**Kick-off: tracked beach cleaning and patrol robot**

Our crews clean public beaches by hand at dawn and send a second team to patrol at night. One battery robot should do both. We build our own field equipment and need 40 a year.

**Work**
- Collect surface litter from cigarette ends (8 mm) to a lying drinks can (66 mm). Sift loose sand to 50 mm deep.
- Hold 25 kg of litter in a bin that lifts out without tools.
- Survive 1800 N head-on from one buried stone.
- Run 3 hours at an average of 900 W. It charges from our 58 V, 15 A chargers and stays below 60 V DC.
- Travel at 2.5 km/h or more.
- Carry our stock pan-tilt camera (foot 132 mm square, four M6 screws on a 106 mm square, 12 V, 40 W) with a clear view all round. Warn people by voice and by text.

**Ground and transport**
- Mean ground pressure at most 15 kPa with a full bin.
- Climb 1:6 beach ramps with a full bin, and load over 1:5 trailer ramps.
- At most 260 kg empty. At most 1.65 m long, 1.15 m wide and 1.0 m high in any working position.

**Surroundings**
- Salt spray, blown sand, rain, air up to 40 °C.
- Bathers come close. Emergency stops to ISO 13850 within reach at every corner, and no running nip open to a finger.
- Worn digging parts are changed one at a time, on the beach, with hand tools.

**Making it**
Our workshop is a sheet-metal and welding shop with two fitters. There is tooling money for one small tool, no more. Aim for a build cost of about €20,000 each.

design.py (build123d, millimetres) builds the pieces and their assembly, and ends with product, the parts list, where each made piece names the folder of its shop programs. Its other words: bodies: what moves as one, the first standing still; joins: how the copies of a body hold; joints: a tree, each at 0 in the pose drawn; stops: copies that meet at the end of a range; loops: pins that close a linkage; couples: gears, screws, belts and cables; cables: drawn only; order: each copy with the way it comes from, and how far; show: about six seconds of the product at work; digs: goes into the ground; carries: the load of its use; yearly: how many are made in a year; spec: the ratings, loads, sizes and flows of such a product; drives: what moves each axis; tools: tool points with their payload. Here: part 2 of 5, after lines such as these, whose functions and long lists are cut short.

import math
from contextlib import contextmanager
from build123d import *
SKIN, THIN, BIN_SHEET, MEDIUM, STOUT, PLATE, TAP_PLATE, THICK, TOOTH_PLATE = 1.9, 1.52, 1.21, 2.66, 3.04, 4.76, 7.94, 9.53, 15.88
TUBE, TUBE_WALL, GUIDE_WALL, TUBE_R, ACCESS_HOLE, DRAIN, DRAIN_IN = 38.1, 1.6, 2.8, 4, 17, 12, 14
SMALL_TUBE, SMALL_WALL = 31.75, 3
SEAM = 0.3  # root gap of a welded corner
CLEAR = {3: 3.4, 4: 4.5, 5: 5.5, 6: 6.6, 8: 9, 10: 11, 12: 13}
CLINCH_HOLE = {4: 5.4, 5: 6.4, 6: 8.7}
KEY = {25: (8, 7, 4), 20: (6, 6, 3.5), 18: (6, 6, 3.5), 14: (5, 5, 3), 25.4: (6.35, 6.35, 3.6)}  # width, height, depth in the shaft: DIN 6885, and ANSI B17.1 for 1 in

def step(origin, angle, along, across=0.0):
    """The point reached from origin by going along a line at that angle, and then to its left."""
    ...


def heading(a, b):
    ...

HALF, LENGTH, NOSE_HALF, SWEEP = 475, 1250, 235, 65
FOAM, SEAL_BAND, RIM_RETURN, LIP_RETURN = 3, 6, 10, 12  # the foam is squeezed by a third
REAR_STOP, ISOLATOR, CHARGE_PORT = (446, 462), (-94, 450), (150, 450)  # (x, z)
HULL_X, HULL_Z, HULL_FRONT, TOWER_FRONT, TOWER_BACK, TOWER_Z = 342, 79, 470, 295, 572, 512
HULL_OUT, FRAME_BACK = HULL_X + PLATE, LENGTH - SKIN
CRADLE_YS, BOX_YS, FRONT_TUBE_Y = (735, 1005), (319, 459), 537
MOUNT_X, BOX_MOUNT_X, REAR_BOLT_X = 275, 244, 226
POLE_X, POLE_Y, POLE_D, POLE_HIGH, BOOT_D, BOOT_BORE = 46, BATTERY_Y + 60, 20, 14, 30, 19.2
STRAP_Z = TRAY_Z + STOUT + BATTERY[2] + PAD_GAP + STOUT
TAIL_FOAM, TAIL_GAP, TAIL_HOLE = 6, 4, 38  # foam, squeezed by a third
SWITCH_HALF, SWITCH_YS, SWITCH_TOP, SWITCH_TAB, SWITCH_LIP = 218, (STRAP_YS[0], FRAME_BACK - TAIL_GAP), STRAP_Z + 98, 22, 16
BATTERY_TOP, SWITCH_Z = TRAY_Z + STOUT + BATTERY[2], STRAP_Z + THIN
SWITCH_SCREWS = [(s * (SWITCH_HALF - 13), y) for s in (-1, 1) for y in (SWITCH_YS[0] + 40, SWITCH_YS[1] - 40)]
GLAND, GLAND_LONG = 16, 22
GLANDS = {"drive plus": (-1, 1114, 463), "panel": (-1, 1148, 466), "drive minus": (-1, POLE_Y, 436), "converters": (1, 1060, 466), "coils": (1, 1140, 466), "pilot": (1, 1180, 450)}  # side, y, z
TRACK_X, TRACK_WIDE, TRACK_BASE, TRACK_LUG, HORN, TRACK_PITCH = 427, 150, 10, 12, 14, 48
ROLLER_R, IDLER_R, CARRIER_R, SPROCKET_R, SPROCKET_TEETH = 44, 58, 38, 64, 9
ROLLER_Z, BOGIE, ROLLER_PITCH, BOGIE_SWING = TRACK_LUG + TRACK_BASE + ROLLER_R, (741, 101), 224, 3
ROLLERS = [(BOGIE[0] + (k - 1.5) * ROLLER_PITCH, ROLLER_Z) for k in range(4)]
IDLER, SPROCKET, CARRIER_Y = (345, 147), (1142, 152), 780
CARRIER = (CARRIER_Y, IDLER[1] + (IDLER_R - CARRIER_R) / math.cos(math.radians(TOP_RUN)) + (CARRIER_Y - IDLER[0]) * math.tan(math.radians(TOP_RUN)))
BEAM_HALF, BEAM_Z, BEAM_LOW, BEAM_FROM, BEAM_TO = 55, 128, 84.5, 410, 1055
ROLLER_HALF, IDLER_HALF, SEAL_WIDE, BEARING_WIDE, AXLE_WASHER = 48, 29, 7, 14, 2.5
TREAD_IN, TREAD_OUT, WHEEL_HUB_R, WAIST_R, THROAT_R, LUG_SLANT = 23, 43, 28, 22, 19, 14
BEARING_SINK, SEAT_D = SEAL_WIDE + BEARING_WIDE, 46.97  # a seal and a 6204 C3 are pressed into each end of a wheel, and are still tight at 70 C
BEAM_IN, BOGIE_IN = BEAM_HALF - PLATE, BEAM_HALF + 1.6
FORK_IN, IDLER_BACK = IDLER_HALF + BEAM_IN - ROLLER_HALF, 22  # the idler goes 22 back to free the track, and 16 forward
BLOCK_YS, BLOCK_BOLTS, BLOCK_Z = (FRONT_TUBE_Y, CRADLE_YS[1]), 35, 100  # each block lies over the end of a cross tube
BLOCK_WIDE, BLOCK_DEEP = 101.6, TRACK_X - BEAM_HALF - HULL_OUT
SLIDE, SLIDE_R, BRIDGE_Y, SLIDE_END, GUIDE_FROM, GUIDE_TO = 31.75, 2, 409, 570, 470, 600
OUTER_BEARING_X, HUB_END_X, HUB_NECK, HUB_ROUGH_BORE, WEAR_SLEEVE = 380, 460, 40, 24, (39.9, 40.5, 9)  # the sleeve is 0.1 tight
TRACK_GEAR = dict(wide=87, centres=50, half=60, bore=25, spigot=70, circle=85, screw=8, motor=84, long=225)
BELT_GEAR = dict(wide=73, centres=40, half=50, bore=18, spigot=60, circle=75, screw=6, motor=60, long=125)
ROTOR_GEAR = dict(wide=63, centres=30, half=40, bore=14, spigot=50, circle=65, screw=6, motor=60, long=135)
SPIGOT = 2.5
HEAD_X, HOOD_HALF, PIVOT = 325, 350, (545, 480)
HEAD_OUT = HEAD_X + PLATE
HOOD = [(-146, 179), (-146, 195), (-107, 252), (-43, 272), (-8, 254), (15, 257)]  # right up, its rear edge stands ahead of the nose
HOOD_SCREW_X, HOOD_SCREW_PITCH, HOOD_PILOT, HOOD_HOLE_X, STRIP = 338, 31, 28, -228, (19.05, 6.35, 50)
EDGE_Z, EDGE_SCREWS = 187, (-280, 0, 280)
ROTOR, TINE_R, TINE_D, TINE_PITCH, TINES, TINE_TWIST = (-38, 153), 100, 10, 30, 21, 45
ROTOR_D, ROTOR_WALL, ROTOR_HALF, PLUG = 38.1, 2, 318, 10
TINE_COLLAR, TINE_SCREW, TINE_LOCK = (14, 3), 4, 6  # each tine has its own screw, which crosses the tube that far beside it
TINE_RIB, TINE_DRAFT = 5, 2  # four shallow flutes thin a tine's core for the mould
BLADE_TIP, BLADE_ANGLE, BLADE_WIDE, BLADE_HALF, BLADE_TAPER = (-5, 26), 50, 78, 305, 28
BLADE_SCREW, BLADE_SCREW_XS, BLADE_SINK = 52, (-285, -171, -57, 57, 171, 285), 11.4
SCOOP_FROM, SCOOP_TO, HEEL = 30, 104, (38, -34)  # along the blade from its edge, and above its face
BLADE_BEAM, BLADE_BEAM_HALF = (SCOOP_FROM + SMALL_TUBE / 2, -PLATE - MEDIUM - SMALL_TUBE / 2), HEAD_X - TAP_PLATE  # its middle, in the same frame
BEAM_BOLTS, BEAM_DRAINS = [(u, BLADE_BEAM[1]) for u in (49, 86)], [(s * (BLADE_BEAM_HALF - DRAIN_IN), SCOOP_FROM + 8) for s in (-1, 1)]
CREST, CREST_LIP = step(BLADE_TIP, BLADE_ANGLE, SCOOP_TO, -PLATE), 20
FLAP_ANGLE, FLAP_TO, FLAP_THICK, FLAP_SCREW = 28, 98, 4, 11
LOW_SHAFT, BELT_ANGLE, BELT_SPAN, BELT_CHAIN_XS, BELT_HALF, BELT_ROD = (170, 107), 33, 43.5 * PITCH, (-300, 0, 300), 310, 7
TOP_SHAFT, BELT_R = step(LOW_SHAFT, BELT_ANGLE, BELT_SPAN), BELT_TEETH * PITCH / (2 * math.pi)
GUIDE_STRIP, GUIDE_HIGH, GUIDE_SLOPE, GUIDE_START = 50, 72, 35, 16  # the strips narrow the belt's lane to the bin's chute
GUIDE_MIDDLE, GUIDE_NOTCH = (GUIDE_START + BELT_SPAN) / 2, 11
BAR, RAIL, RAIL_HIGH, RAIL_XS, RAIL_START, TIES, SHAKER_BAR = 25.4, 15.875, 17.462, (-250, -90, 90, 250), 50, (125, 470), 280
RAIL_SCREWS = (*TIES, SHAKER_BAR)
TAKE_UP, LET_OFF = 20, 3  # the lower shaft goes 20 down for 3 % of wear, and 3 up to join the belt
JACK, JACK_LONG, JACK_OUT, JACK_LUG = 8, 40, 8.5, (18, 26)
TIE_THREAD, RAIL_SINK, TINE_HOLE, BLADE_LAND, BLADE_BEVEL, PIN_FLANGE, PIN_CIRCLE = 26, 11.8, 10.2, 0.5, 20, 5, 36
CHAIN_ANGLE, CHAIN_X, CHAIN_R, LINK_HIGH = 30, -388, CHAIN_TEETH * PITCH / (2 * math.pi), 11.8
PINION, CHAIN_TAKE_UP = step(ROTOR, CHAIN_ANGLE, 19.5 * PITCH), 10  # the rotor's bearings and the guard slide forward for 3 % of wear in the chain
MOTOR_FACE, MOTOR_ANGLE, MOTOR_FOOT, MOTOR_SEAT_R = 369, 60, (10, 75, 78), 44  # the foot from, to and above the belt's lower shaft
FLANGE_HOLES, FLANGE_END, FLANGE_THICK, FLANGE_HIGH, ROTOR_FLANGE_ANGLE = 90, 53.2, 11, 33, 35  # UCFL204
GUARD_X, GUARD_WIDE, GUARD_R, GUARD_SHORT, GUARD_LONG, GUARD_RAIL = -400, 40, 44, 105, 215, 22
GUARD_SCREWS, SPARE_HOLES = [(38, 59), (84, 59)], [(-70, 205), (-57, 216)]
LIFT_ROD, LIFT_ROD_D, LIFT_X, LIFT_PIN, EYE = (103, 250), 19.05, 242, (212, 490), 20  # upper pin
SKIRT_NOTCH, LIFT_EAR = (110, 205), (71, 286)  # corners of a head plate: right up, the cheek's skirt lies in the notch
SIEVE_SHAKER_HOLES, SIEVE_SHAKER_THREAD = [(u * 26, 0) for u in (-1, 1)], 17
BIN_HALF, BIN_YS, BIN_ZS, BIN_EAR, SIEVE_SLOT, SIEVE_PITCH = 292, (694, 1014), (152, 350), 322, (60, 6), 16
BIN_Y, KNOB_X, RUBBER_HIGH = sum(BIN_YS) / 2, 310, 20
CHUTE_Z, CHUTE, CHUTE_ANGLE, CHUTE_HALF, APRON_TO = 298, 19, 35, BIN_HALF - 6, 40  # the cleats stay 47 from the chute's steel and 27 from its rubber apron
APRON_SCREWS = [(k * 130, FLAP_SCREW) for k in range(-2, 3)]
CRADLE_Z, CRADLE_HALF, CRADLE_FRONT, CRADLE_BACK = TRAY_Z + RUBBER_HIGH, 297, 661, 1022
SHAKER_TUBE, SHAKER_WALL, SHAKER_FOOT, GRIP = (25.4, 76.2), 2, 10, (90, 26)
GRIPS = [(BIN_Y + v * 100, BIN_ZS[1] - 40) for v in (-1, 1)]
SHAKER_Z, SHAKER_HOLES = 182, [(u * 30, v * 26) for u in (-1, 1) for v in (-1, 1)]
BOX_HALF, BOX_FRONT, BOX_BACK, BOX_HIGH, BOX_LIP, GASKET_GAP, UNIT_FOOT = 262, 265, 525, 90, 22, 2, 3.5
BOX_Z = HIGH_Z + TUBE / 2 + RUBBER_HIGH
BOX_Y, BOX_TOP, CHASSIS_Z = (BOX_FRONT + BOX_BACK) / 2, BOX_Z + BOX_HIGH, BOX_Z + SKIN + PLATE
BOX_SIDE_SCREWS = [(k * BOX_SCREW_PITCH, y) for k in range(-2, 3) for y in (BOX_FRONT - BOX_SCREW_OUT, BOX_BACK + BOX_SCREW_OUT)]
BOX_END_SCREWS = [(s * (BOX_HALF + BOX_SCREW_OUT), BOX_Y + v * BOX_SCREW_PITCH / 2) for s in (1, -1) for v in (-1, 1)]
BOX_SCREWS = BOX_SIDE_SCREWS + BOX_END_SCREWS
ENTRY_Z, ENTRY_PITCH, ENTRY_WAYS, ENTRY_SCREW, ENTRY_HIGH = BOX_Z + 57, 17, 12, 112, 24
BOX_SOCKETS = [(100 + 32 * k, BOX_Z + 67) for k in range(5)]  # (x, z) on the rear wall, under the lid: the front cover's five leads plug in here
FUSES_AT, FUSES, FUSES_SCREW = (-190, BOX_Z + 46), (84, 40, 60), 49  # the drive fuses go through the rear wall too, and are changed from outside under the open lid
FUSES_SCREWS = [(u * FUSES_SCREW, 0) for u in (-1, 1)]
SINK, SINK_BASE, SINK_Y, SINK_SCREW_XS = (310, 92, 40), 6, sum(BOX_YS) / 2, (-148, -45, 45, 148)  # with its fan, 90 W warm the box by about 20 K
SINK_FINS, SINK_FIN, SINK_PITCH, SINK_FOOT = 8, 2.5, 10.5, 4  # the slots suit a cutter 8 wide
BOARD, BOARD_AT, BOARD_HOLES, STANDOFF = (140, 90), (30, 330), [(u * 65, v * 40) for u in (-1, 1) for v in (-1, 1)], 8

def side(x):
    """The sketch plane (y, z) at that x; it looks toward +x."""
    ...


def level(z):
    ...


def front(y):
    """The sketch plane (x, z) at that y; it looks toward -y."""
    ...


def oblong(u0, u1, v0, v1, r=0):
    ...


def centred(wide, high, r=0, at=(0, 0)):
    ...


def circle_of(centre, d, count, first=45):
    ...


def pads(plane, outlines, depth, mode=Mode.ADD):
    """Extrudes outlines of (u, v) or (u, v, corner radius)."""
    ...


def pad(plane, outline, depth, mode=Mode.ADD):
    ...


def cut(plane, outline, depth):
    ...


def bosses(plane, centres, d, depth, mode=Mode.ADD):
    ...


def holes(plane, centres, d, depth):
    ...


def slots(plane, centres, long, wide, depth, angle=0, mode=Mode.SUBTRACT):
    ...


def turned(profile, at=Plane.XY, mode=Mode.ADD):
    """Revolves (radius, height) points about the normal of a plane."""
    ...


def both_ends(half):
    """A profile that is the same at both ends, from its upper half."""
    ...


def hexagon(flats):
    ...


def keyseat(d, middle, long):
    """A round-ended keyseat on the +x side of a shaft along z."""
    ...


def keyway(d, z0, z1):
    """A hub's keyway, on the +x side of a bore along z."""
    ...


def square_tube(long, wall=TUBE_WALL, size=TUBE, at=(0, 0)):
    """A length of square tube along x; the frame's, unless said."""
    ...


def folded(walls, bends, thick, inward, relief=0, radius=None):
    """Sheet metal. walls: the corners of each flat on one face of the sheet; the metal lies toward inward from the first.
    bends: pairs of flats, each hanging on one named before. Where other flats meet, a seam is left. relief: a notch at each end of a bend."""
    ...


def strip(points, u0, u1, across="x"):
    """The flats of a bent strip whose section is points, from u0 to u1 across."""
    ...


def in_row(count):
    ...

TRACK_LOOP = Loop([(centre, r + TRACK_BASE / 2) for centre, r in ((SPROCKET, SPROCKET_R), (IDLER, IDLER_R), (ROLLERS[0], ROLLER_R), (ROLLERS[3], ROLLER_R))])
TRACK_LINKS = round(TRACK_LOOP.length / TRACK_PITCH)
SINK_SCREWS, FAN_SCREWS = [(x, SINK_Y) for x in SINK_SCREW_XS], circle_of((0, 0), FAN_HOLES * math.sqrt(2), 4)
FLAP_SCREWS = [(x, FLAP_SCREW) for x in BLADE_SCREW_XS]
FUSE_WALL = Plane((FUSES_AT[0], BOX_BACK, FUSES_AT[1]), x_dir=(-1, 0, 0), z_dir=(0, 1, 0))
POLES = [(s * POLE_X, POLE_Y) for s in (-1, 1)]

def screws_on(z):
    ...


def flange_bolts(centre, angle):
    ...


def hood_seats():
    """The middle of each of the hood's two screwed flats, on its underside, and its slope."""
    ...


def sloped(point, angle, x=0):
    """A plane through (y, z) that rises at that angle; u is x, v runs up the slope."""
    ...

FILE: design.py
def make_switch_box():
    """A tray with welded corners, clamped to the strap by the screws of the units in it; the tabs on its ends take the lid's screws."""
    y0, y1 = SWITCH_YS
    tabs = [strip([(s * SWITCH_HALF, SWITCH_TOP), (s * (SWITCH_HALF - SWITCH_TAB), SWITCH_TOP)], y0 + 2, y1 - 2, "y")[0] for s in (1, -1)]
    with BuildPart() as part:
        folded(tray(SWITCH_HALF, y0, y1, STRAP_Z, SWITCH_TOP) + tabs, [(0, 1), (0, 2), (0, 3), (0, 4), (1, 5), (2, 6)], THIN, (0, 0, 1))
        holes(level(STRAP_Z), screws_on(SWITCH_Z), CLEAR[4], THIN)
        holes(level(STRAP_Z), POLES, BOOT_D, THIN)
        holes(front(y1), [ISOLATOR, CHARGE_PORT], TAIL_HOLE, THIN)
        holes(level(SWITCH_TOP), SWITCH_SCREWS, CLINCH_HOLE[4], -THIN)
        for s, y, z in GLANDS.values():
            holes(side(s * SWITCH_HALF), [(y, z)], GLAND + 0.3, -s * THIN)
    return part.part


def make_switch_lid():
    out, top = 2 * THIN, SWITCH_TOP + GASKET_GAP + THIN
    with BuildPart() as part:
        folded(tray(SWITCH_HALF + out, SWITCH_YS[0] - out, SWITCH_YS[1] + out, top, top - SWITCH_LIP), [(0, k) for k in range(1, 5)], THIN, (0, 0, -1))
        holes(level(top), SWITCH_SCREWS, CLEAR[4], -THIN)
    return part.part


def make_switch_gasket():
    """Squeezed by a third on the switch box's rim; the screws tighten on spacers in its holes."""
    y0, y1 = SWITCH_YS
    with BuildPart() as part:
        pad(Plane.XY, oblong(-SWITCH_HALF, SWITCH_HALF, y0, y1, 1), FOAM)
        cut(Plane.XY, oblong(SWITCH_TAB - SWITCH_HALF, SWITCH_HALF - SWITCH_TAB, y0 + 10, y1 - 10, 3), FOAM)
        holes(Plane.XY, SWITCH_SCREWS, 9, FOAM)
    return part.part


def make_tail_seal():
    """Closes the gap between the switch box and the rear wall round the isolator or the charging socket."""
    with BuildPart() as part:
        pad(Plane.XY, centred(TAIL_HOLE + 16, TAIL_HOLE + 16, 12), TAIL_FOAM)
        holes(Plane.XY, [(0, 0)], TAIL_HOLE, TAIL_FOAM)
    return part.part


# ======== bin, cradle and control box ========
def tray(half, y0, y1, z0, z1):
    """The floor, then the left, right, front and rear walls of an open box."""
    return [*strip([(y0, z0), (y1, z0)], -half, half), *[[(x, y0, z0), (x, y1, z0), (x, y1, z1), (x, y0, z1)] for x in (half, -half)],
            *[wall for y in (y0, y1) for wall in strip([(y, z0), (y, z1)], -half, half)]]


def under_chute():
    return sloped((BIN_YS[0], CHUTE_Z), 180 - CHUTE_ANGLE)


def make_bin():
    (y0, y1), (z0, z1) = BIN_YS, BIN_ZS
    across = [k * SIEVE_PITCH for k in range(-16, 17)]
    with BuildPart() as part:
        ears = [wall for s in (1, -1) for wall in strip([(s * BIN_HALF, z1), (s * BIN_EAR, z1)], y0 + 6, y1 - 6, "y")]
        box = tray(BIN_HALF, y0, y1, z0, z1)
        box[3:4] = strip([(y0, z0), (y0, CHUTE_Z)], -BIN_HALF, BIN_HALF)
        chute = strip([(y0, CHUTE_Z), step((y0, CHUTE_Z), 180 - CHUTE_ANGLE, CHUTE)], -CHUTE_HALF, CHUTE_HALF)
        folded(box + ears + chute, [(0, 1), (0, 2), (0, 3), (0, 4), (1, 5), (2, 6), (3, 7)], BIN_SHEET, (0, 0, 1))
        holes(under_chute(), APRON_SCREWS, CLEAR[4], -BIN_SHEET)
        slots(level(z0), [(x, BIN_Y + (k - 1.5) * 72) for x in across for k in range(4)], *SIEVE_SLOT, BIN_SHEET, 90)
        slots(front(y1), [(x, z0 + 55) for x in across], *SIEVE_SLOT, y1 - y0, 90)
        slots(side(-BIN_HALF), GRIPS, *GRIP, 2 * BIN_HALF)
        holes(level(z1), [(s * KNOB_X, BIN_Y) for s in (-1, 1)], 8, BIN_SHEET)
    return part.part


def make_bin_apron():
    """Reaches under the belt's upper end and leads the litter into the bin; it folds away under whatever a cleat drags on to it."""
    return rubber_flap(CHUTE_HALF, APRON_TO, APRON_SCREWS)


def make_apron_strip():
    return clamp_strip(CHUTE_HALF, APRON_SCREWS)


def make_cradle():
    top, half, start, brow = BIN_ZS[1] - SKIN, CRADLE_HALF, CRADLE_FRONT - 3, SHAKER_Z + SHAKER_TUBE[1] / 2 + 4
    upright = [(start, CRADLE_Z), (CRADLE_BACK, CRADLE_Z), (CRADLE_BACK, CRADLE_Z + 25), (BIN_Y + 50, top), (BIN_Y - 50, top), (BIN_YS[0], brow), (start, brow)]
    walls = [*strip([(start, CRADLE_Z), (CRADLE_BACK, CRADLE_Z)], -half, half), *[[(s * half, *p) for p in upright] for s in (1, -1)]]
    walls += [wall for s in (1, -1) for wall in strip([(s * half, top), (s * BIN_EAR, top)], BIN_Y - 48, BIN_Y + 48, "y")]
    with BuildPart() as part:
        folded(walls, [(0, 1), (0, 2), (1, 3), (2, 4)], SKIN, (0, 0, 1))
        pad(level(CRADLE_Z), oblong(-245, 245, start + 25, CRADLE_BACK - 25, 15), SKIN, Mode.SUBTRACT)
        cut(side(-half), oblong(BIN_Y - 95, BIN_Y + 75, CRADLE_Z + 45, CRADLE_Z + 130, 20), 2 * half)
        holes(level(CRADLE_Z), [(s * MOUNT_X, y) for s in (-1, 1) for y in CRADLE_YS], CLEAR[6], SKIN)
        holes(level(BIN_ZS[1]), [(s * KNOB_X, BIN_Y) for s in (-1, 1)], CLINCH_HOLE[6], -SKIN)
    return part.part


def make_shaker_tube():
    """Leads the shaker's force into the cradle's sides; the screws go in through its rear wall."""
    (deep, high), half = SHAKER_TUBE, CRADLE_HALF - SKIN
    with BuildPart() as part:
        pad(side(-half), centred(deep, high, TUBE_R), 2 * half)
        cut(side(-half), centred(deep - 2 * SHAKER_WALL, high - 2 * SHAKER_WALL, TUBE_R - SHAKER_WALL), 2 * half)
        holes(front(-deep / 2), SHAKER_HOLES, CLEAR[5], -SHAKER_WALL)
        holes(front(deep / 2), SHAKER_HOLES, 2 * CLEAR[5], SHAKER_WALL)
    return part.part


def entry_planes():
    """The outer faces of the control box that carry a cable entry: left, right, front."""
    return [Plane((s * BOX_HALF, BOX_Y, ENTRY_Z), x_dir=(0, s, 0), z_dir=(s, 0, 0)) for s in (1, -1)] + [Plane((0, BOX_FRONT, ENTRY_Z), x_dir=(1, 0, 0), z_dir=(0, -1, 0))]


def box_mounts():
    return [(s * BOX_MOUNT_X, y) for s in (-1, 1) for y in BOX_YS]


def entry_cutout(plane):
    """Large enough for the plugs; the split frame closes round their leads afterwards."""
    cut(plane, centred(ENTRY_WAYS * ENTRY_PITCH + 2, ENTRY_HIGH, 4), -SKIN)
    holes(plane, [(u * ENTRY_SCREW, 0) for u in (-1, 1)], CLEAR[4], -SKIN)


def make_control_box():
    """Floor and long walls, with flanges turned outward for the gasket; the two ends are welded on all round."""
    half, reach, under = BOX_HALF - SKIN, BOX_HALF + SKIN - SEAM, BOX_TOP - SKIN
    flanges = [strip([(y, under), (y + way * BOX_LIP, under)], -reach, reach)[0] for y, way in ((BOX_FRONT, -1), (BOX_BACK, 1))]
    with BuildPart() as part:
        folded([flanges[0], *strip([(BOX_FRONT, under), (BOX_FRONT, BOX_Z), (BOX_BACK, BOX_Z), (BOX_BACK, under)], -half, half), flanges[1]], in_row(5), SKIN, (0, 0, 1))
        holes(level(BOX_Z), box_mounts(), CLEAR[6], SKIN)
        holes(level(BOX_Z), SINK_SCREWS, CLEAR[4], SKIN)
        holes(level(BOX_TOP), BOX_SIDE_SCREWS, CLINCH_HOLE[4], -SKIN)
        holes(front(BOX_BACK), BOX_SOCKETS, 12.2, SKIN)
        cut(FUSE_WALL, centred(FUSES[0] + 1, FUSES[1] + 1, 4), -SKIN)
        holes(FUSE_WALL, FUSES_SCREWS, CLEAR[4], -SKIN)
        entry_cutout(entry_planes()[2])
    return part.part


def make_box_end():
    under, over = BOX_TOP - SKIN, SKIN - SEAM
    with BuildPart() as part:
        folded(strip([(BOX_HALF, BOX_Z), (BOX_HALF, under)], BOX_FRONT - over, BOX_BACK + over, "y")
               + strip([(BOX_HALF, under), (BOX_HALF + BOX_LIP, under)], BOX_FRONT - BOX_LIP, BOX_BACK + BOX_LIP, "y"), in_row(2), SKIN, (-1, 0, 0))
        holes(level(BOX_TOP), BOX_END_SCREWS[:2], CLINCH_HOLE[4], -SKIN)
        entry_cutout(entry_planes()[0])
    return part.part


def make_box_lid():
    y0, y1, top = BOX_FRONT - BOX_LIP - SKIN - 2, BOX_BACK + BOX_LIP + SKIN + 2, BOX_TOP + GASKET_GAP + SKIN
    with BuildPart() as part:
        folded(strip([(y0, top - 13), (y0, top), (y1, top), (y1, top - 13)], -BOX_HALF - BOX_LIP, BOX_HALF + BOX_LIP), in_row(3), SKIN, (0, 1, 0))
        holes(level(top), BOX_SCREWS, CLEAR[4], -SKIN)
    return part.part


def make_box_gasket():
    """Squeezed by a third; the screws tighten on spacers in its holes."""
    with BuildPart() as part:
        pad(Plane.XY, oblong(-BOX_HALF - BOX_LIP, BOX_HALF + BOX_LIP, BOX_FRONT - BOX_LIP, BOX_BACK + BOX_LIP, 1), FOAM)
        cut(Plane.XY, oblong(-BOX_HALF, BOX_HALF, BOX_FRONT, BOX_BACK, 3), FOAM)
        holes(Plane.XY, BOX_SCREWS, 9, FOAM)
    return part.part


def make_chassis_plate():
    with BuildPart() as part:
        pad(Plane.XY, oblong(8 - BOX_HALF, BOX_HALF - 8, BOX_FRONT + 6, BOX_BACK - 6, 5), PLATE)
        holes(Plane.XY, box_mounts(), CLEAR[6], PLATE)
        holes(Plane.XY, SINK_SCREWS, CLEAR[4], PLATE)
        cut(Plane.XY, centred(BOARD[0] - 24, BOARD[1] - 16, 10, BOARD_AT), PLATE)
        holes(Plane.XY, screws_on(CHASSIS_Z), 4, PLATE)
        holes(Plane.XY, [(BOARD_AT[0] + u, BOARD_AT[1] + v) for u, v in BOARD_HOLES], 3, PLATE)
    return part.part


def sink_section():
    """A comb, milled from bar, that hangs from z = 0; its outer fins have feet for the fan."""
    _, wide, high = SINK
    half = [p for k in range(SINK_FINS // 2) for y in [(k + 0.5) * SINK_PITCH] for p in ((y - SINK_FIN / 2, -SINK_BASE), (y - SINK_FIN / 2, -high), (y + SINK_FIN / 2, -high), (y + SINK_FIN / 2, -SINK_BASE))]
    root = half[-1]
    half[-2:] = [(wide / 2, -high), (wide / 2, SINK_FOOT - high), (root[0], SINK_FOOT - high), root, (wide / 2, -SINK_BASE), (wide / 2, 0)]
    return half + [(-y, z) for y, z in reversed(half)]


def make_heat_sink():
    """Screwed under the box's floor, on thermal paste, against the chassis plate inside."""
    with BuildPart() as part:
        pad(side(-SINK[0] / 2), sink_section(), SINK[0])
        holes(Plane.XY, [(x, 0) for x in SINK_SCREW_XS], 4, -SINK_BASE)
        holes(level(-SINK[2]), FAN_SCREWS, 4, SINK_FOOT)
    return part.part


def make_controller_board():
    with BuildPart() as part:
        pad(Plane.XY, centred(*BOARD), 1.6)
        holes(Plane.XY, BOARD_HOLES, 3.2, 1.6)
    return part.part


# ======== track units: x = 0 is the middle of a track ========
def make_track():
    """Rubber track 150 x 48 with guide horns, sprocket holes and staggered, slanted lugs."""
    half, base, edge = TRACK_WIDE / 2, TRACK_BASE / 2, TRACK_BASE / 2 + TRACK_LUG
    lug = [(out, along - LUG_SLANT / 2) for out, along in ((0, -12), (edge, -7), (edge, 7), (0, 12))]
    with BuildPart() as part:
        TRACK_LOOP.band(side(-half), -base, base, TRACK_WIDE)
        pads(side(-9.5), TRACK_LOOP.studs(TRACK_LINKS, 0, [(-8, -11.5), (8, -11.5), (8, 11.5), (-8, 11.5)]), 19, Mode.SUBTRACT)
        pads(side(-24), TRACK_LOOP.studs(TRACK_LINKS, 0.5, [(0, -10), (edge - 1, -6), (edge - 1, 6), (0, 10)]), 48)
        for s in (-1, 1):
            sections = [[Vector(s * 14, *p) for p in stud] for stud in TRACK_LOOP.studs(TRACK_LINKS, 0.5 + s * 0.25, lug)]
            add([Solid.extrude(Face(Wire.make_polygon(p)), (p[3] - p[0]).normalized() * LUG_SLANT + Vector(s * (half - 14), 0, 0)) for p in sections])
            pads(side(s * 11), TRACK_LOOP.studs(TRACK_LINKS, 0.5, [(0, -11), (-base - HORN, -4), (-base - HORN, 4), (0, 11)]), s * 11)
        cut(Plane.XY, oblong(-half, half, 0, LENGTH), -TRACK_LUG)  # lugs flatten where they come down on the ground
    return part.part


def make_track_beam():
    nose, tail, toe = ROLLERS[0][0], ROLLERS[3][0], ROLLER_Z - 19
    flank = [(BEAM_FROM, BEAM_Z), (BEAM_TO, BEAM_Z), (BEAM_TO, BEAM_Z - 14), (tail + 20, BEAM_LOW), (tail + 20, toe), (tail - 20, toe), (tail - 65, BEAM_LOW),
             (nose + 65, BEAM_LOW), (nose + 20, toe), (nose - 20, toe), (nose - 20, BEAM_LOW), (BEAM_FROM, BEAM_Z - 14)]
    with BuildPart() as part:
        folded([*strip([(BEAM_FROM, BEAM_Z), (BEAM_TO, BEAM_Z)], -BEAM_HALF, BEAM_HALF), *[[(s * BEAM_HALF, *p) for p in flank] for s in (1, -1)]], [(0, 1), (0, 2)], PLATE, (0, 0, -1))
        cut(level(BEAM_Z), oblong(-12, 12, BEAM_FROM, BEAM_FROM + IDLER_BACK), -PLATE)
        holes(side(-BEAM_HALF), [ROLLERS[0], ROLLERS[3]], 12.4, 2 * BEAM_HALF)
        holes(side(-BEAM_HALF), [BOGIE], 23, 2 * BEAM_HALF)
    return part.part


def make_mount_block():
    with BuildPart() as part:
        pad(Plane.YZ, centred(BLOCK_WIDE, BAR), BLOCK_DEEP)
        holes(Plane.YZ, [(u * BLOCK_BOLTS, 0) for u in (-1, 1)], 12, BLOCK_DEEP)
    return part.part


def make_bogie_plate():
    reach, drop = ROLLER_PITCH / 2, ROLLER_Z - BOGIE[1]
    with BuildPart() as part:
        pad(Plane.YZ, [(0, 26, 20), (reach + 19, drop + 12, 12), (reach + 19, drop - 18, 12), (-reach - 19, drop - 18, 12), (-reach - 19, drop + 12, 12)], PLATE)
        holes(Plane.YZ, [(0, 0), (-reach, drop), (reach, drop)], 12.4, PLATE)
    return part.part


def make_guide_tube():
    with BuildPart() as part:
        square_tube(GUIDE_TO - GUIDE_FROM, GUIDE_WALL)
    return part.part


def make_tension_plate():
    with BuildPart() as part:
        pad(Plane.XY, centred(TUBE - 2, TUBE - 2, 2), TOOTH_PLATE)
        holes(Plane.XY, [(0, 0)], 16, TOOTH_PLATE)
    return part.part


def make_slide_bar():
    long = SLIDE_END - BRIDGE_Y - SLIDE
    with BuildPart() as part:
        pad(side(-long / 2), centred(SLIDE, SLIDE, SLIDE_R), long)
    return part.part


def make_fork_bridge():
    """The drains in its underside also let the zinc through."""
    with BuildPart() as part:
        square_tube(2 * FORK_IN, SMALL_WALL, SMALL_TUBE)
        holes(level(-SMALL_TUBE / 2), [(s * (FORK_IN - DRAIN_IN), 0) for s in (-1, 1)], DRAIN, SMALL_WALL)
    return part.part


def make_fork_leg():
    with BuildPart() as part:
        pad(Plane.YZ, [(-20, -18, 15), (BRIDGE_Y + SLIDE - 5 - IDLER[0], -13), (BRIDGE_Y + SLIDE - 5 - IDLER[0], 13), (-20, 18, 15)], PLATE)
        holes(Plane.YZ, [(0, 0)], 12.4, PLATE)
    return part.part


def make_carrier_fork():
    top = CARRIER[1] - BEAM_Z + 19
    with BuildPart() as part:
        folded(strip([(-BEAM_HALF, top), (-BEAM_HALF, 0), (BEAM_HALF, 0), (BEAM_HALF, top)], -20, 20, "y"), in_row(3), PLATE, (1, 0, 0))
        holes(side(-BEAM_HALF), [(0, CARRIER[1] - BEAM_Z)], 12.4, 2 * BEAM_HALF)
    return part.part

def wheel_hub(half):
    """The seat of a 6204 bearing and its seal, from the wheel's middle to its face, and on round the hub."""
    return [(THROAT_R, half - BEARING_SINK), (SEAT_D / 2, half - BEARING_SINK), (SEAT_D / 2, half - 0.8), (24.3, half), (WHEEL_HUB_R - 1, half), (WHEEL_HUB_R, half - 1)]


def twin_wheel(r):
    """Two treads with room for the track's horns between them."""
    with BuildPart() as part:
        turned(both_ends(wheel_hub(ROLLER_HALF) + [(WHEEL_HUB_R, TREAD_OUT), (r - 2, TREAD_OUT), (r, TREAD_OUT - 2), (r, TREAD_IN), (WAIST_R, TREAD_IN)]))
    return part.part


def make_road_roller():
    return twin_wheel(ROLLER_R)


def make_carrier_roller():
    return twin_wheel(CARRIER_R)


def make_idler():
    with BuildPart() as part:
        turned(both_ends(wheel_hub(IDLER_HALF) + [(WHEEL_HUB_R, 9.5), (IDLER_R - 2, 9.5), (IDLER_R, 7.5)]))
    return part.part


def axle_sleeve(half, shoulder):
    """With a shoulder it carries the inner rings of two 6204 bearings, and ends short of the plates: the M12 bolt clamps spacers, rings and shoulder.."""
    half -= 0.3 * bool(shoulder)
    with BuildPart() as part:
        turned(both_ends([(6.25, half), (9.3, half), (10, half - 0.7)] + ([(10, shoulder), (BAR / 2, shoulder)] if shoulder else [])))
    return part.part


def make_roller_sleeve():
    return axle_sleeve(BEAM_IN, ROLLER_HALF - BEARING_SINK)


def make_bogie_sleeve():
    return axle_sleeve(BOGIE_IN, ROLLER_HALF - BEARING_SINK)


def make_idler_sleeve():
    return axle_sleeve(FORK_IN, IDLER_HALF - BEARING_SINK)


def make_bogie_pivot():
    return axle_sleeve(BOGIE_IN, 0)


def bearing_spacer(plate):
    """The seal's running face, clamped between a 6204's inner ring and a side plate."""
    long = round(plate - ROLLER_HALF + SEAL_WIDE, 2)
    with BuildPart() as part:
        turned([(10.03, 0), (12.5, 0), (12.5, long - 0.8), (11.9, long), (10.03, long)])
    return part.part


def make_wheel_spacer():
    return bearing_spacer(BEAM_IN)


def make_bogie_spacer():
    return bearing_spacer(BOGIE_IN)


# The drive's round pieces lie along z, which is the distance from the robot's middle.
DRIVE_END = HULL_X - TRACK_GEAR["wide"] - SPIGOT
DRIVE_KEYS = [(HULL_X - TRACK_GEAR["wide"] / 2, 50), (TRACK_X + 2, 50)]
HUB_X = OUTER_BEARING_X + 15
HUB_SHOULDER = HUB_X + 11


def make_drive_shaft():
    start, collar, neck, tip = DRIVE_END + 1, HULL_X + SPIGOT, HUB_END_X - 5, HUB_END_X + 27
    with BuildPart() as part:
        turned([(0, start + 22), (4, start + 22), (4, start), (11.5, start), (12.49, start + 1), (12.49, collar), (15.875, collar), (15.875, OUTER_BEARING_X), (12.5, OUTER_BEARING_X),
                (12.5, HUB_X), (12.49, HUB_X + 2), (12.49, neck - 1), (11.5, neck), (6.5, neck), (6.5, neck + 4), (8, neck + 4), (8, tip - 1.5), (6.5, tip), (0, tip)])
        for middle, long in DRIVE_KEYS:
            keyseat(25, middle, long)
    return part.part


def make_bearing_housing():
    face, mouth = HULL_OUT, HUB_X + 8
    with BuildPart() as part:
        turned([(22, face - 2), (34.5, face - 2), (34.99, face - 1.5), (34.99, face), (50.8, face), (50.8, face + 9), (49.8, face + 10), (32, face + 10), (32, mouth - 1), (31, mouth),
                (26.8, mouth), (26, mouth - 0.8), (26, OUTER_BEARING_X), (22, OUTER_BEARING_X)])
        holes(level(face), circle_of((0, 0), TRACK_GEAR["circle"], 4), CLEAR[8], 10)
    return part.part


def hub_blank():
    """As it is turned for welding. Only the middle of its face touches the bearing, on the inner ring; the neck takes the seal's wear sleeve."""
    seat, bore, neck = TRACK_X - TOOTH_PLATE / 2, HUB_ROUGH_BORE / 2, HUB_NECK / 2
    with BuildPart() as part:
        turned([(bore, HUB_X + 1), (bore + 1, HUB_X), (16.5, HUB_X), (neck - 0.5, HUB_X + 1), (neck, HUB_X + 2), (neck, HUB_SHOULDER), (25.4, HUB_SHOULDER), (25.4, seat), (22, seat),
                (22, HUB_END_X - 1), (21, HUB_END_X), (bore + 1, HUB_END_X), (bore, HUB_END_X - 1)])
    return part.part


def make_sprocket_hub():
    """Reamed to 25 H7 and broached after the sprocket is welded on."""
    with BuildPart() as part:
        add(hub_blank())
        holes(level(HUB_X), [(0, 0)], TRACK_GEAR["bore"], HUB_END_X - HUB_X)
        keyway(TRACK_GEAR["bore"], HUB_X, HUB_END_X)
    return part.part


def make_sprocket():
    """The rim carries the track, the teeth reach into its holes, and sand leaves by the windows."""
    with BuildPart() as part:
        bosses(Plane.XY, [(0, 0)], 2 * SPROCKET_R, TOOTH_PLATE)
        pads(Plane.XY, [[step((0, 0), k * 360 / SPROCKET_TEETH, SPROCKET_R + r, w) + (corner,) for r, w, corner in ((-3, -10, 0), (10, -5, 3), (10, 5, 3), (-3, 10, 0))] for k in range(SPROCKET_TEETH)], TOOTH_PLATE)
        holes(Plane.XY, [(0, 0)], 44.3, TOOTH_PLATE)
        holes(Plane.XY, circle_of((0, 0), 86, 6, 0), 18, TOOTH_PLATE)
    return part.part


# ======== pickup head ========
def make_left_head_plate():
    return head_plate(1)


def make_right_head_plate():
    return head_plate(-1)


def head_plate(s):
    belt = lambda along, across, r: step(LOW_SHAFT, BELT_ANGLE, along, across) + (r,)
    under_hood = [(y + 1.6, z - 1.6, 4) for y, z in HOOD[1:]]
    top = MOTOR_FOOT[2] + 5
    outline = [(-142, 164, 10), *under_hood, (*SKIRT_NOTCH, 10), (*LIFT_EAR, 14), belt(MOTOR_FOOT[1] + 1, top, 10), belt(445, top, 20),
               (PIVOT[0] - 28, PIVOT[1] + 28, 24), (PIVOT[0] + 25, PIVOT[1] + 28, 20), belt(BELT_SPAN + 62, 48, 20), belt(BELT_SPAN + 62, -46, 25), belt(-45, -46, 20),
               step(BLADE_TIP, BLADE_ANGLE, *HEEL) + (10,), step(BLADE_TIP, BLADE_ANGLE, BLADE_TAPER, 2) + (10,), (-28, 92, 30), (-94, 108, 20)]
    rotor, shaft, travel = step(ROTOR, CHAIN_ANGLE, -CHAIN_TAKE_UP / 2), step(LOW_SHAFT, BELT_ANGLE, (LET_OFF - TAKE_UP) / 2), TAKE_UP + LET_OFF
    with BuildPart() as part:
        pad(Plane.YZ, outline, PLATE)
        cut(Plane.YZ, [belt(along, across, 15) for along, across, _ in oblong(TIES[0] + 35, TIES[1] - 35, -22, 40)], PLATE)  # sand leaves from between the belt's runs
        slots(Plane.YZ, [rotor], 34 + CHAIN_TAKE_UP, 34, PLATE, CHAIN_ANGLE)
        slots(Plane.YZ, flange_bolts(rotor, ROTOR_FLANGE_ANGLE), CLEAR[10] + CHAIN_TAKE_UP, CLEAR[10], PLATE, CHAIN_ANGLE)
        holes(Plane.YZ, [LIFT_ROD] + [step(LOW_SHAFT, BELT_ANGLE, t) for t in TIES], CLEAR[10], PLATE)
        slots(Plane.YZ, [shaft], 30 + travel, 30, PLATE, BELT_ANGLE)
        slots(Plane.YZ, [shaft], FLANGE_HOLES + CLEAR[10] + travel, CLEAR[10], PLATE, BELT_ANGLE)
        holes(Plane.YZ, [step(BLADE_TIP, BLADE_ANGLE, *p) for p in BEAM_BOLTS], CLEAR[8], PLATE)
        holes(Plane.YZ, SPARE_HOLES, CLEAR[6], PLATE)
        holes(Plane.YZ, [PIVOT], 34.3, PLATE)
        if s > 0:
            holes(Plane.YZ, [TOP_SHAFT], BELT_GEAR["spigot"] + 0.3, PLATE)
            holes(Plane.YZ, circle_of(TOP_SHAFT, BELT_GEAR["circle"], 4), CLEAR[6], PLATE)
        else:
            holes(Plane.YZ, [TOP_SHAFT], 34, PLATE)
            holes(Plane.YZ, flange_bolts(TOP_SHAFT, BELT_ANGLE), CLEAR[10], PLATE)
            holes(Plane.YZ, [step(ROTOR, CHAIN_ANGLE, *p) for p in GUARD_SCREWS], 5, PLATE)
    return part.part


def make_motor_bracket():
    """Holds the rotor's gearbox outside the litter's lane and close behind its chain wheel; y runs up the belt from the lower shaft."""
    start, end, high = MOTOR_FOOT
    centre = step((0, 0), heading(LOW_SHAFT, PINION) - BELT_ANGLE, math.dist(LOW_SHAFT, PINION))
    tangent = lambda foot, way: step(centre, heading(centre, foot) + way * math.degrees(math.acos(MOTOR_SEAT_R / math.dist(centre, foot))), MOTOR_SEAT_R - 1)
    cheek = [(start, high), (end, high), tangent((end, high), 1), tangent((start, high), -1)]
    with BuildPart() as part:
        folded([[(-MOTOR_FACE, *p) for p in cheek], *strip([(-MOTOR_FACE, high), (-HEAD_OUT, high)], start, end, "y")], in_row(2), PLATE, (-1, 0, 0))
        bosses(side(-MOTOR_FACE), [centre], 2 * MOTOR_SEAT_R, -PLATE)
        holes(side(-MOTOR_FACE), [centre], ROTOR_GEAR["spigot"] + 0.3, -PLATE)
        holes(side(-MOTOR_FACE), circle_of(centre, ROTOR_GEAR["circle"], 4, 45 + MOTOR_ANGLE - BELT_ANGLE), CLEAR[6], -PLATE)
    return part.part


def make_guide_strip():
    """Slopes from a head plate down over the belt's edge and chain; the sieve shaker's lead comes up through the notch."""
    with BuildPart() as part:
        pad(Plane.XY, centred(GUIDE_STRIP, BELT_SPAN - GUIDE_START, 0, (GUIDE_STRIP / 2, 0)), THIN)
        slots(Plane.XY, [(0, 0)], 2 * GUIDE_NOTCH, GUIDE_NOTCH, THIN)
    return part.part


def make_jack_lug():
    """Stands on a head plate at x = 0; its screw pushes the lower shaft's bearing down the slot."""
    high, wide = JACK_LUG
    with BuildPart() as part:
        pad(Plane.XY, [(0, -wide / 2), (high, -wide / 2, 5), (high, wide / 2, 5), (0, wide / 2)], THICK)
        holes(Plane.XY, [(JACK_OUT, 0)], JACK, THICK)
    return part.part


def make_nut_plate():
    """Slides inside a head plate with the lower shaft's bearing, so that both its bolts are freed and clamped from outside."""
    with BuildPart() as part:
        pad(Plane.XY, [(-90, 0, 10), (0, -21, 20), (90, 0, 10), (0, 21, 20)], TAP_PLATE)
        holes(Plane.XY, [(0, 0)], 28, TAP_PLATE)
        holes(Plane.XY, flange_bolts((0, 0), 0), 10, TAP_PLATE)
    return part.part


def make_pivot_boss():
    with BuildPart() as part:
        turned([(11.5, -6.5), (12, -7), (16, -7), (17, -6), (17, PLATE), (20, PLATE), (20, 15), (12, 15), (11.5, 14.5)])
    return part.part


def make_pivot_pin():
    with BuildPart() as part:
        turned([(0, -30), (8.8, -30), (9.98, -28), (9.98, 0), (25.4, 0), (25.4, PIN_FLANGE - 1), (24.4, PIN_FLANGE), (0, PIN_FLANGE)])
        holes(Plane.XY, circle_of((0, 0), PIN_CIRCLE, 2, 90), CLEAR[5], PIN_FLANGE)
    return part.part


def make_hood_strip():
    wide, thick, long = STRIP
    with BuildPart() as part:
        pad(Plane.XY, oblong(0, wide, -long / 2, long / 2), -thick)
        holes(Plane.XY, [(HOOD_SCREW_X - HEAD_OUT, v * HOOD_SCREW_PITCH / 2) for v in (-1, 1)], 6, -thick)
    return part.part


def make_hood():
    with BuildPart() as part:
        folded(strip(HOOD[:2], 1 - HEAD_X, HEAD_X - 1) + strip(HOOD[1:4], -HOOD_HALF, HOOD_HALF) + strip(HOOD[3:], 1 - HEAD_X, HEAD_X - 1), in_row(5), THIN, (0, 1, 0))
        for seat, angle in hood_seats():
            holes(sloped(seat, angle), [(s * HOOD_SCREW_X, v * HOOD_SCREW_PITCH / 2) for s in (-1, 1) for v in (-1, 1)], CLEAR[6], THIN)
        holes(sloped(*hood_seats()[1]), [(x, HOOD_PILOT) for x in (-HOOD_SCREW_X, HOOD_HOLE_X, HOOD_SCREW_X)], 3, THIN)
        holes(front(HOOD[0][0]), [(x, EDGE_Z) for x in EDGE_SCREWS], CLEAR[4], -THIN)
    return part.part


def blade_blank():
    half = [(BLADE_HALF, 0), (HEAD_X - 0.5, BLADE_TAPER), (HEAD_X - 0.5, BLADE_WIDE)]
    with BuildPart() as part:
        pad(Plane.XY, half + [(-x, y) for x, y in reversed(half)], -PLATE)
    return part.part


def make_blade():
    """Drawn flat, with its face at z = 0 and its edge along x. It is bevelled below and laps over the scoop, so that nothing stands against the litter."""
    sink = (BLADE_SINK - CLEAR[5]) / 2
    with BuildPart() as part:
        add(blade_blank())
        cut(side(-HEAD_X), [(0, -BLADE_LAND), step((0, -BLADE_LAND), -BLADE_BEVEL, BLADE_WIDE), (0, -BLADE_WIDE)], 2 * HEAD_X)
        for x in BLADE_SCREW_XS:
            turned([(0, 0), (BLADE_SINK / 2, 0), (CLEAR[5] / 2, -sink), (CLEAR[5] / 2, -PLATE), (0, -PLATE)], Plane((x, BLADE_SCREW, 0)), Mode.SUBTRACT)
    return part.part


def make_blade_beam():
    """Drawn in the blade's frame."""
    face = level(-PLATE - MEDIUM)
    with BuildPart() as part:
        square_tube(2 * BLADE_BEAM_HALF, SMALL_WALL, SMALL_TUBE, BLADE_BEAM)
        holes(face, [(x, BLADE_SCREW) for x in BLADE_SCREW_XS], CLEAR[5], -SMALL_TUBE)
        holes(face.offset(-SMALL_TUBE), BEAM_DRAINS, CLEAR[5], SMALL_WALL)
    return part.part


def make_beam_end():
    top, low, back = BLADE_BEAM[1] + SMALL_TUBE / 2, BLADE_BEAM[1] - SMALL_TUBE / 2, BEAM_BOLTS[1][0] + 12
    with BuildPart() as part:
        pad(Plane.YZ, [(SCOOP_FROM, low, TUBE_R), (back, low, 14), (back, top, 14), (SCOOP_FROM, top, TUBE_R)], TAP_PLATE)
        holes(Plane.YZ, BEAM_BOLTS, 8, TAP_PLATE)
    return part.part


def make_scoop():
    """Drawn in the blade's frame: a flat between the blade and its beam, and a lip toward the belt."""
    crest, turn = (SCOOP_TO, -PLATE), FLAP_ANGLE - BLADE_ANGLE
    with BuildPart() as part:
        folded(strip([(SCOOP_FROM, -PLATE), crest, step(crest, turn, CREST_LIP)], 0.5 - HEAD_X, HEAD_X - 0.5), in_row(2), MEDIUM, (0, 0, -1))
        holes(level(-PLATE), [(x, BLADE_SCREW) for x in BLADE_SCREW_XS], CLEAR[5], -MEDIUM)
        holes(sloped(crest, turn), FLAP_SCREWS, CLEAR[4], -MEDIUM)
    return part.part


def rubber_flap(half, reach, screws):
    with BuildPart() as part:
        pad(Plane.XY, oblong(-half, half, 3, reach), FLAP_THICK)
        holes(Plane.XY, screws, CLEAR[4], FLAP_THICK)
    return part.part


def clamp_strip(half, screws):
    with BuildPart() as part:
        pad(Plane.XY, centred(2 * half, 14, 2, (0, FLAP_SCREW)), STOUT)
        holes(Plane.XY, screws, 4, STOUT)
    return part.part


def make_scoop_flap():
    """Bridges the gap from the scoop's lip to the belt, and lies on the belt's nose; each cleat lifts it in passing."""
    return rubber_flap(HEAD_X - 1, FLAP_TO, FLAP_SCREWS)


def make_flap_strip():
    return clamp_strip(HEAD_X - 6, FLAP_SCREWS)


def tine_places():
    """Each tine's place along the rotor, and its angle."""
    return [((k - (TINES - 1) / 2) * TINE_PITCH, k * TINE_TWIST) for k in range(TINES)]


def lock_places():
    """The same for each tine's screw: square to the tine, and beside it toward the rotor's middle."""
    return [(z - math.copysign(TINE_LOCK, z), angle + 90) for z, angle in tine_places()]


def make_rotor_tube():
    with BuildPart() as part:
        turned(both_ends([(ROTOR_D / 2 - ROTOR_WALL, ROTOR_HALF), (ROTOR_D / 2, ROTOR_HALF)]))
        for spots, d in ((tine_places(), TINE_HOLE), (lock_places(), CLEAR[TINE_SCREW])):
            for z, angle in spots:
                holes(Plane((0, 0, z), z_dir=(*step((0, 0), angle, 1), 0)).offset(-ROTOR_D), [(0, 0)], d, 2 * ROTOR_D)
    return part.part


def make_tine():
    """Polyurethane of 60 Shore D. It bends aside at about 20 N, so that a bottle or a stone passes.
    Pushed through the tube up to its collar, at any turn, it has its waist in line with its screw."""
    r, seat, (collar, thick) = TINE_D / 2, ROTOR_D / 2, TINE_COLLAR
    flute = [(TINE_RIB / 2, TINE_RIB / 2, 0.6), (collar, TINE_RIB / 2, 0), (collar, collar, 0), (*step((TINE_RIB / 2, TINE_RIB / 2), 90 + TINE_DRAFT, collar), 0)]
    with BuildPart() as part:
        turned([(0, -TINE_R), (r - 1, -TINE_R), (r, 2 - TINE_R), (r, seat), (collar / 2, seat), (collar / 2, seat + thick), (r, seat + 2 * thick), (r, TINE_R - 2), (r - 1, TINE_R), (0, TINE_R)])
        Torus(TINE_LOCK, TINE_SCREW / 2 + 0.1, mode=Mode.SUBTRACT)
        pads(level(-TINE_R), [[(u * x, v * y, corner) for x, y, corner in flute] for u in (-1, 1) for v in (-1, 1)], 2 * TINE_R, Mode.SUBTRACT)
    return part.part


def rotor_stub(tip):
    """A plug for the tube's end with a journal for a UCFL204; z is the distance from the robot's middle."""
    plug = ROTOR_D / 2 - ROTOR_WALL - 0.1
    turned([(0, ROTOR_HALF - PLUG), (plug - 1, ROTOR_HALF - PLUG), (plug, ROTOR_HALF - PLUG + 1), (plug, ROTOR_HALF + 3), (14, ROTOR_HALF + 3), (14, HEAD_OUT + 2), (9.99, HEAD_OUT + 2), (9.99, tip - 1), (9, tip), (0, tip)])


CHAIN_KEY = (-CHAIN_X - 9, 22)
CHAIN_TIP = 5 - CHAIN_X
JOURNAL_TIP = HEAD_OUT + FLANGE_HIGH + 3


def make_idle_stub():
    with BuildPart() as part:
        rotor_stub(JOURNAL_TIP)
    return part.part


def make_drive_stub():
    with BuildPart() as part:
        rotor_stub(CHAIN_TIP)
        keyseat(20, *CHAIN_KEY)
    return part.part


PINION_END, PINION_TIP = MOTOR_FACE - ROTOR_GEAR["wide"] - SPIGOT, 23 - CHAIN_X
PINION_KEY, PINION_WHEEL_KEY = (MOTOR_FACE - ROTOR_GEAR["wide"] / 2, 36), (9 - CHAIN_X, 22)


def make_pinion_shaft():
    """The chain wheel's hub points outward, so that the chain pulls only 16.5 from the shoulder."""
    start, collar = PINION_END + 1, MOTOR_FACE + SPIGOT
    with BuildPart() as part:
        turned([(0, start + 14), (2.5, start + 14), (2.5, start), (6.3, start), (6.99, start + 0.7), (6.99, collar), (9.99, collar), (9.99, PINION_TIP - 1), (9, PINION_TIP), (0, PINION_TIP)])
        keyseat(14, *PINION_KEY)
        keyseat(20, *PINION_WHEEL_KEY)
    return part.part


BELT_KEYS = [(x - 9 if x > 0 else x + 9, 22) for x in BELT_CHAIN_XS]
TOP_END = HEAD_OUT + BELT_GEAR["wide"] + SPIGOT
TOP_KEY = (HEAD_OUT + BELT_GEAR["wide"] / 2, 40)


def belt_shaft(left_end):
    """Bright bar with three keyseats, a journal for a UCFL204 on the right, and the given left end."""
    turned([(0, -JOURNAL_TIP), (9, -JOURNAL_TIP), (9.99, 1 - JOURNAL_TIP), (9.99, -HEAD_OUT - 2), (BAR / 2 - 0.7, -HEAD_OUT - 2), (BAR / 2, -HEAD_OUT - 1.3), *left_end])
    for middle, long in BELT_KEYS:
        keyseat(BAR, middle, long)


def make_lower_shaft():
    with BuildPart() as part:
        belt_shaft([(BAR / 2, HEAD_OUT + 1.3), (BAR / 2 - 0.7, HEAD_OUT + 2), (9.99, HEAD_OUT + 2), (9.99, JOURNAL_TIP - 1), (9, JOURNAL_TIP), (0, JOURNAL_TIP)])
    return part.part


def make_top_shaft():
    shoulder, tip = HEAD_OUT - SPIGOT, TOP_END - 1
    with BuildPart() as part:
        belt_shaft([(BAR / 2, shoulder - 0.7), (BAR / 2 - 0.7, shoulder), (8.99, shoulder), (8.99, tip - 0.7), (8.3, tip), (3, tip), (3, tip - 16), (0, tip - 16)])
        keyseat(18, *TOP_KEY)
    return part.part


def make_head_tie():
    with BuildPart() as part:
        pad(side(-HEAD_X), centred(BAR, BAR), 2 * HEAD_X)
        for s in (-1, 1):
            holes(side(s * HEAD_X), [(0, 0)], 10, -s * TIE_THREAD)
        holes(level(-BAR / 2), [(x, 0) for x in RAIL_XS], 5, BAR)
    return part.part


def make_shaker_bar():
    """Hangs under the four wear rails midway between the ties, free of the head plates, and carries the sieve's vibration motor."""
    half = RAIL_XS[-1] + 10
    with BuildPart() as part:
        pad(side(-half), centred(BAR, BAR), 2 * half)
        holes(level(-BAR / 2), [(x, 0) for x in RAIL_XS], 5, BAR)
        holes(front(BAR / 2), SIEVE_SHAKER_HOLES, CLEAR[8], BAR)
    return part.part


def make_wear_rail():
    """Carries the belt's rods between the shafts, and is the shaker bar's leaf spring; y runs up the belt from the lower shaft."""
    with BuildPart() as part:
        pad(front(BELT_SPAN - RAIL_START), oblong(-RAIL / 2, RAIL / 2, 0, RAIL_HIGH), BELT_SPAN - 2 * RAIL_START)
        for y in RAIL_SCREWS:
            turned([(0, 0), (CLEAR[5] / 2, 0), (CLEAR[5] / 2, RAIL_HIGH - (RAIL_SINK - CLEAR[5]) / 2), (RAIL_SINK / 2, RAIL_HIGH), (0, RAIL_HIGH)], Plane((0, y, 0)), Mode.SUBTRACT)
    return part.part


def make_lift_rod():
    with BuildPart() as part:
        turned(both_ends([(0, HEAD_X - TIE_THREAD), (5, HEAD_X - TIE_THREAD), (5, HEAD_X), (LIFT_ROD_D / 2 - 0.7, HEAD_X), (LIFT_ROD_D / 2, HEAD_X - 0.7)]))
    return part.part


def make_strut_post():
    with BuildPart() as part:
        turned([(4.2, 0), (7.5, 0), (7.5, 25), (5.5, 25), (5.5, 34.8), (5, 35.3), (4.2, 35.3)])
    return part.part


# The guard's pieces are drawn about the rotor's axis: y runs along the chain, x = 0 is the outer face.
def make_guard_plate():
    r = GUARD_R
    with BuildPart() as part:
        pad(Plane.YZ, [(0, -r), (GUARD_LONG, -r, 3), (GUARD_LONG, GUARD_RAIL - r, 8), (GUARD_SHORT, GUARD_RAIL - r, 3), (GUARD_SHORT, r, 3), (0, r)], SKIN)
        bosses(Plane.YZ, [(0, 0)], 2 * r, SKIN)
    return part.part


def make_guard_band():
    r = GUARD_R - 0.5
    with BuildPart() as part:
        with BuildSketch(side(SKIN)):
            Circle(r)
            Circle(r - SKIN, mode=Mode.SUBTRACT)
            Rectangle(r, 2 * r, align=(Align.MIN, Align.CENTER), mode=Mode.SUBTRACT)
            with Locations((0, r)):
                Rectangle(GUARD_SHORT - 3, SKIN, align=(Align.MIN, Align.MAX))
            with Locations((0, -r)):
                Rectangle(GUARD_LONG - 3, SKIN, align=(Align.MIN, Align.MIN))
        extrude(amount=GUARD_WIDE)
        cut(level(-r), oblong(GUARD_RAIL - 2, GUARD_WIDE + SKIN, GUARD_SHORT, GUARD_LONG), SKIN)
    return part.part


def make_guard_foot():
    """Roofs the gap between the band and the head plate."""
    plate, over = -HEAD_OUT - GUARD_X, GUARD_R - 0.5
    with BuildPart() as part:
        folded(strip([(12, over), (plate, over), (plate, GUARD_SCREWS[0][1] + 7)], GUARD_SCREWS[0][0] - 10, GUARD_SHORT - 3, "y"), in_row(2), MEDIUM, (0, 0, 1), radius=4)
        slots(side(plate), [(y + CHAIN_TAKE_UP / 2, z) for y, z in GUARD_SCREWS], CLEAR[5] + CHAIN_TAKE_UP, CLEAR[5], -MEDIUM)
    return part.part


# ======== standard parts ========
FLATS = {3: 5.5, 4: 7, 5: 8, 6: 10, 8: 13, 10: 16, 12: 18, 16: 24}
SOCKET = {3: 2, 4: 2.5, 5: 3, 6: 4, 8: 5}


def shank(d, long):
    turned([(0, 0), (d / 2, 0), (d / 2, 0.5 - long), (d / 2 - 0.5, -long), (0, -long)])


def make_hex_bolt(d, long):
    with BuildPart() as part:
        pad(Plane.XY, hexagon(FLATS[d]), {5: 3.5, 6: 4, 8: 5.3, 10: 6.4, 12: 7.5, 16: 10}[d])
        shank(d, long)
    return part.part


def make_button_screw(d, long):
    r, high = {3: 2.85, 4: 3.8, 5: 4.75, 6: 5.25, 8: 7}[d], 0.55 * d
    with BuildPart() as part:
        turned([(0, 0), (r, 0), (r, 0.15 * high), (0.9 * r, 0.4 * high), (0.42 * r, high), (0, high)])
        cut(level(high), hexagon(SOCKET[d]), -0.6 * high)
        shank(d, long)
    return part.part


def make_cap_screw(d, long):
    with BuildPart() as part:
        bosses(Plane.XY, [(0, 0)], {3: 5.5, 4: 7, 5: 8.5, 6: 10, 8: 13}[d], d)
        cut(level(d), hexagon(SOCKET[d] + 1), -0.55 * d)
        shank(d, long)
    return part.part


def make_countersunk_screw(d, long):
    with BuildPart() as part:
        turned([(0, 0), (1.12 * d, 0), (d / 2, -0.62 * d), (0, -0.62 * d)])
        shank(d, long)
        cut(Plane.XY, hexagon(SOCKET[d]), -0.4 * d)
    return part.part


def make_set_screw(d, long):
    with BuildPart() as part:
        shank(d, long)
        cut(Plane.XY, hexagon(d / 2), -0.4 * long)
    return part.part


def make_lock_nut(d):
    body, high = {3: (2.4, 4), 4: (3.2, 5), 5: (4.7, 6.2), 6: (5.2, 7), 8: (6.8, 9.2), 10: (8.4, 11.4), 12: (10.8, 14.4), 16: (14.8, 19.6)}[d]
    with BuildPart() as part:
        pad(Plane.XY, hexagon(FLATS[d]), body)
        turned([(0, body), (0.47 * FLATS[d], body), (0.4 * FLATS[d], high), (0, high)])
        holes(Plane.XY, [(0, 0)], d, high)
    return part.part


def make_nut(d, flats, high):
    with BuildPart() as part:
        pad(Plane.XY, hexagon(flats), high)
        holes(Plane.XY, [(0, 0)], d, high)
    return part.part


def make_ring(bore, outside, high):
    """A washer, a spacer, or one ring of a ball bearing."""
    with BuildPart() as part:
        bosses(Plane.XY, [(0, 0)], outside, high)
        holes(Plane.XY, [(0, 0)], bore, high)
    return part.part


def make_clinch_nut(d, neck, outside, high):
    with BuildPart() as part:
        turned([(d / 2, -0.9), (neck / 2, -0.9), (neck / 2, 0), (outside / 2, 0), (outside / 2, high), (d / 2, high)])
    return part.part


def make_lip_seal(bore, outside):
    r, big = bore / 2, outside / 2
    with BuildPart() as part:
        turned([(r, 3), (r + 1.5, 2), (r + 2.5, 5), (big - 2, 5), (big - 2, 0), (big, 0), (big, 7), (r, 7)])
    return part.part


def make_flanged_bush(long):
    with BuildPart() as part:
        turned([(10.03, -long), (11.5, -long), (11.5, 0), (15, 0), (15, 1.5), (10.03, 1.5)])
    return part.part


def make_key(d, long):
    wide, high, _ = KEY[d]
    with BuildPart() as part:
        slots(Plane.YZ, [(0, 0)], long, wide, high, 90, Mode.ADD)
    return part.part


def make_standoff():
    with BuildPart() as part:
        pad(Plane.XY, hexagon(5.5), STANDOFF)
        shank(3, 4.5)
        holes(level(STANDOFF), [(0, 0)], 3, -6)
    return part.part


def make_rubber_mount():
    with BuildPart() as part:
        turned([(3, 0), (12.5, 0), (12.5, 3), (11, RUBBER_HIGH / 2), (12.5, RUBBER_HIGH - 3), (12.5, RUBBER_HIGH), (3, RUBBER_HIGH), (3, 12), (0, 12), (0, 8), (3, 8)])
    return part.part


def make_star_knob():
    with BuildPart() as part:
        bosses(Plane.XY, [(0, 0)], 14, 12)
        bosses(level(12), [(0, 0)], 24, 10)
        bosses(level(12), circle_of((0, 0), 22, 5), 10, 10)
        shank(6, 12)
    return part.part


def make_collar():
    with BuildPart() as part:
        turned([(LIFT_ROD_D / 2 + 0.05, 0), (16, 0), (16, 12), (LIFT_ROD_D / 2 + 0.05, 12)])
        holes(side(0), [(0, 6)], 6, 16)
    return part.part


# ======== bought drives ========
def make_gearmotor(gear):
    """Worm gearbox with its brushless motor: the output lies along x, the motor along y above it."""
    wide, worm, half, motor = gear["wide"], gear["centres"], gear["half"], gear["motor"]
    with BuildPart() as part:
        pad(side(-wide / 2), oblong(-half, half, -half, worm + 0.6 * half, 0.2 * half), wide)
        bosses(side(-wide / 2 - SPIGOT), [(0, 0)], gear["spigot"], wide + 2 * SPIGOT)
        bosses(front(half), [(0, worm)], 0.6 * motor, -10)
        pad(front(half + 10), centred(motor, motor, 8, (0, worm)), -16)
        pad(front(half + 26), centred(motor - 2, motor - 2, 0.25 * motor, (0, worm)), -0.7 * gear["long"])
        bosses(front(half + 26), [(0, worm)], motor - 6, 8 - gear["long"])  # brake, or sensor cap
        holes(side(-wide), [(0, 0)], gear["bore"] + 12.2, 2 * wide)
        for s in (-1, 1):
            holes(side(s * wide / 2), circle_of((0, 0), gear["circle"], 4), gear["screw"], -s * 16)
    return part.part


def make_hollow_shaft(gear):
    half = gear["wide"] / 2 + SPIGOT
    with BuildPart() as part:
        turned(both_ends([(gear["bore"] / 2, half), (gear["bore"] / 2 + 6, half)]))
        keyway(gear["bore"], -half, half)
    return part.part


def make_flange_housing():
    with BuildPart() as part:
        pad(Plane.XY, [(-68, 0, 11), (0, -32, 29), (68, 0, 11), (0, 32, 29)], FLANGE_THICK)
        turned([(0, 0), (28, 0), (27, 25.5), (22, 25.5), (22, 22), (0, 22)])
        holes(Plane.XY, [(0, 0)], 29.2, FLANGE_HIGH)
        holes(Plane.XY, flange_bolts((0, 0), 0), 12, FLANGE_THICK)
        bosses(Plane((0, 26, 18), z_dir=(0, 1, 0)), [(0, 0)], 6, 10)  # grease nipple
    return part.part


def make_flange_insert():
    with BuildPart() as part:
        turned([(10, 2), (14.5, 2), (14.5, FLANGE_HIGH), (10, FLANGE_HIGH)])
        holes(side(0), [(0, FLANGE_HIGH - 4)], 5, 15)
    return part.part
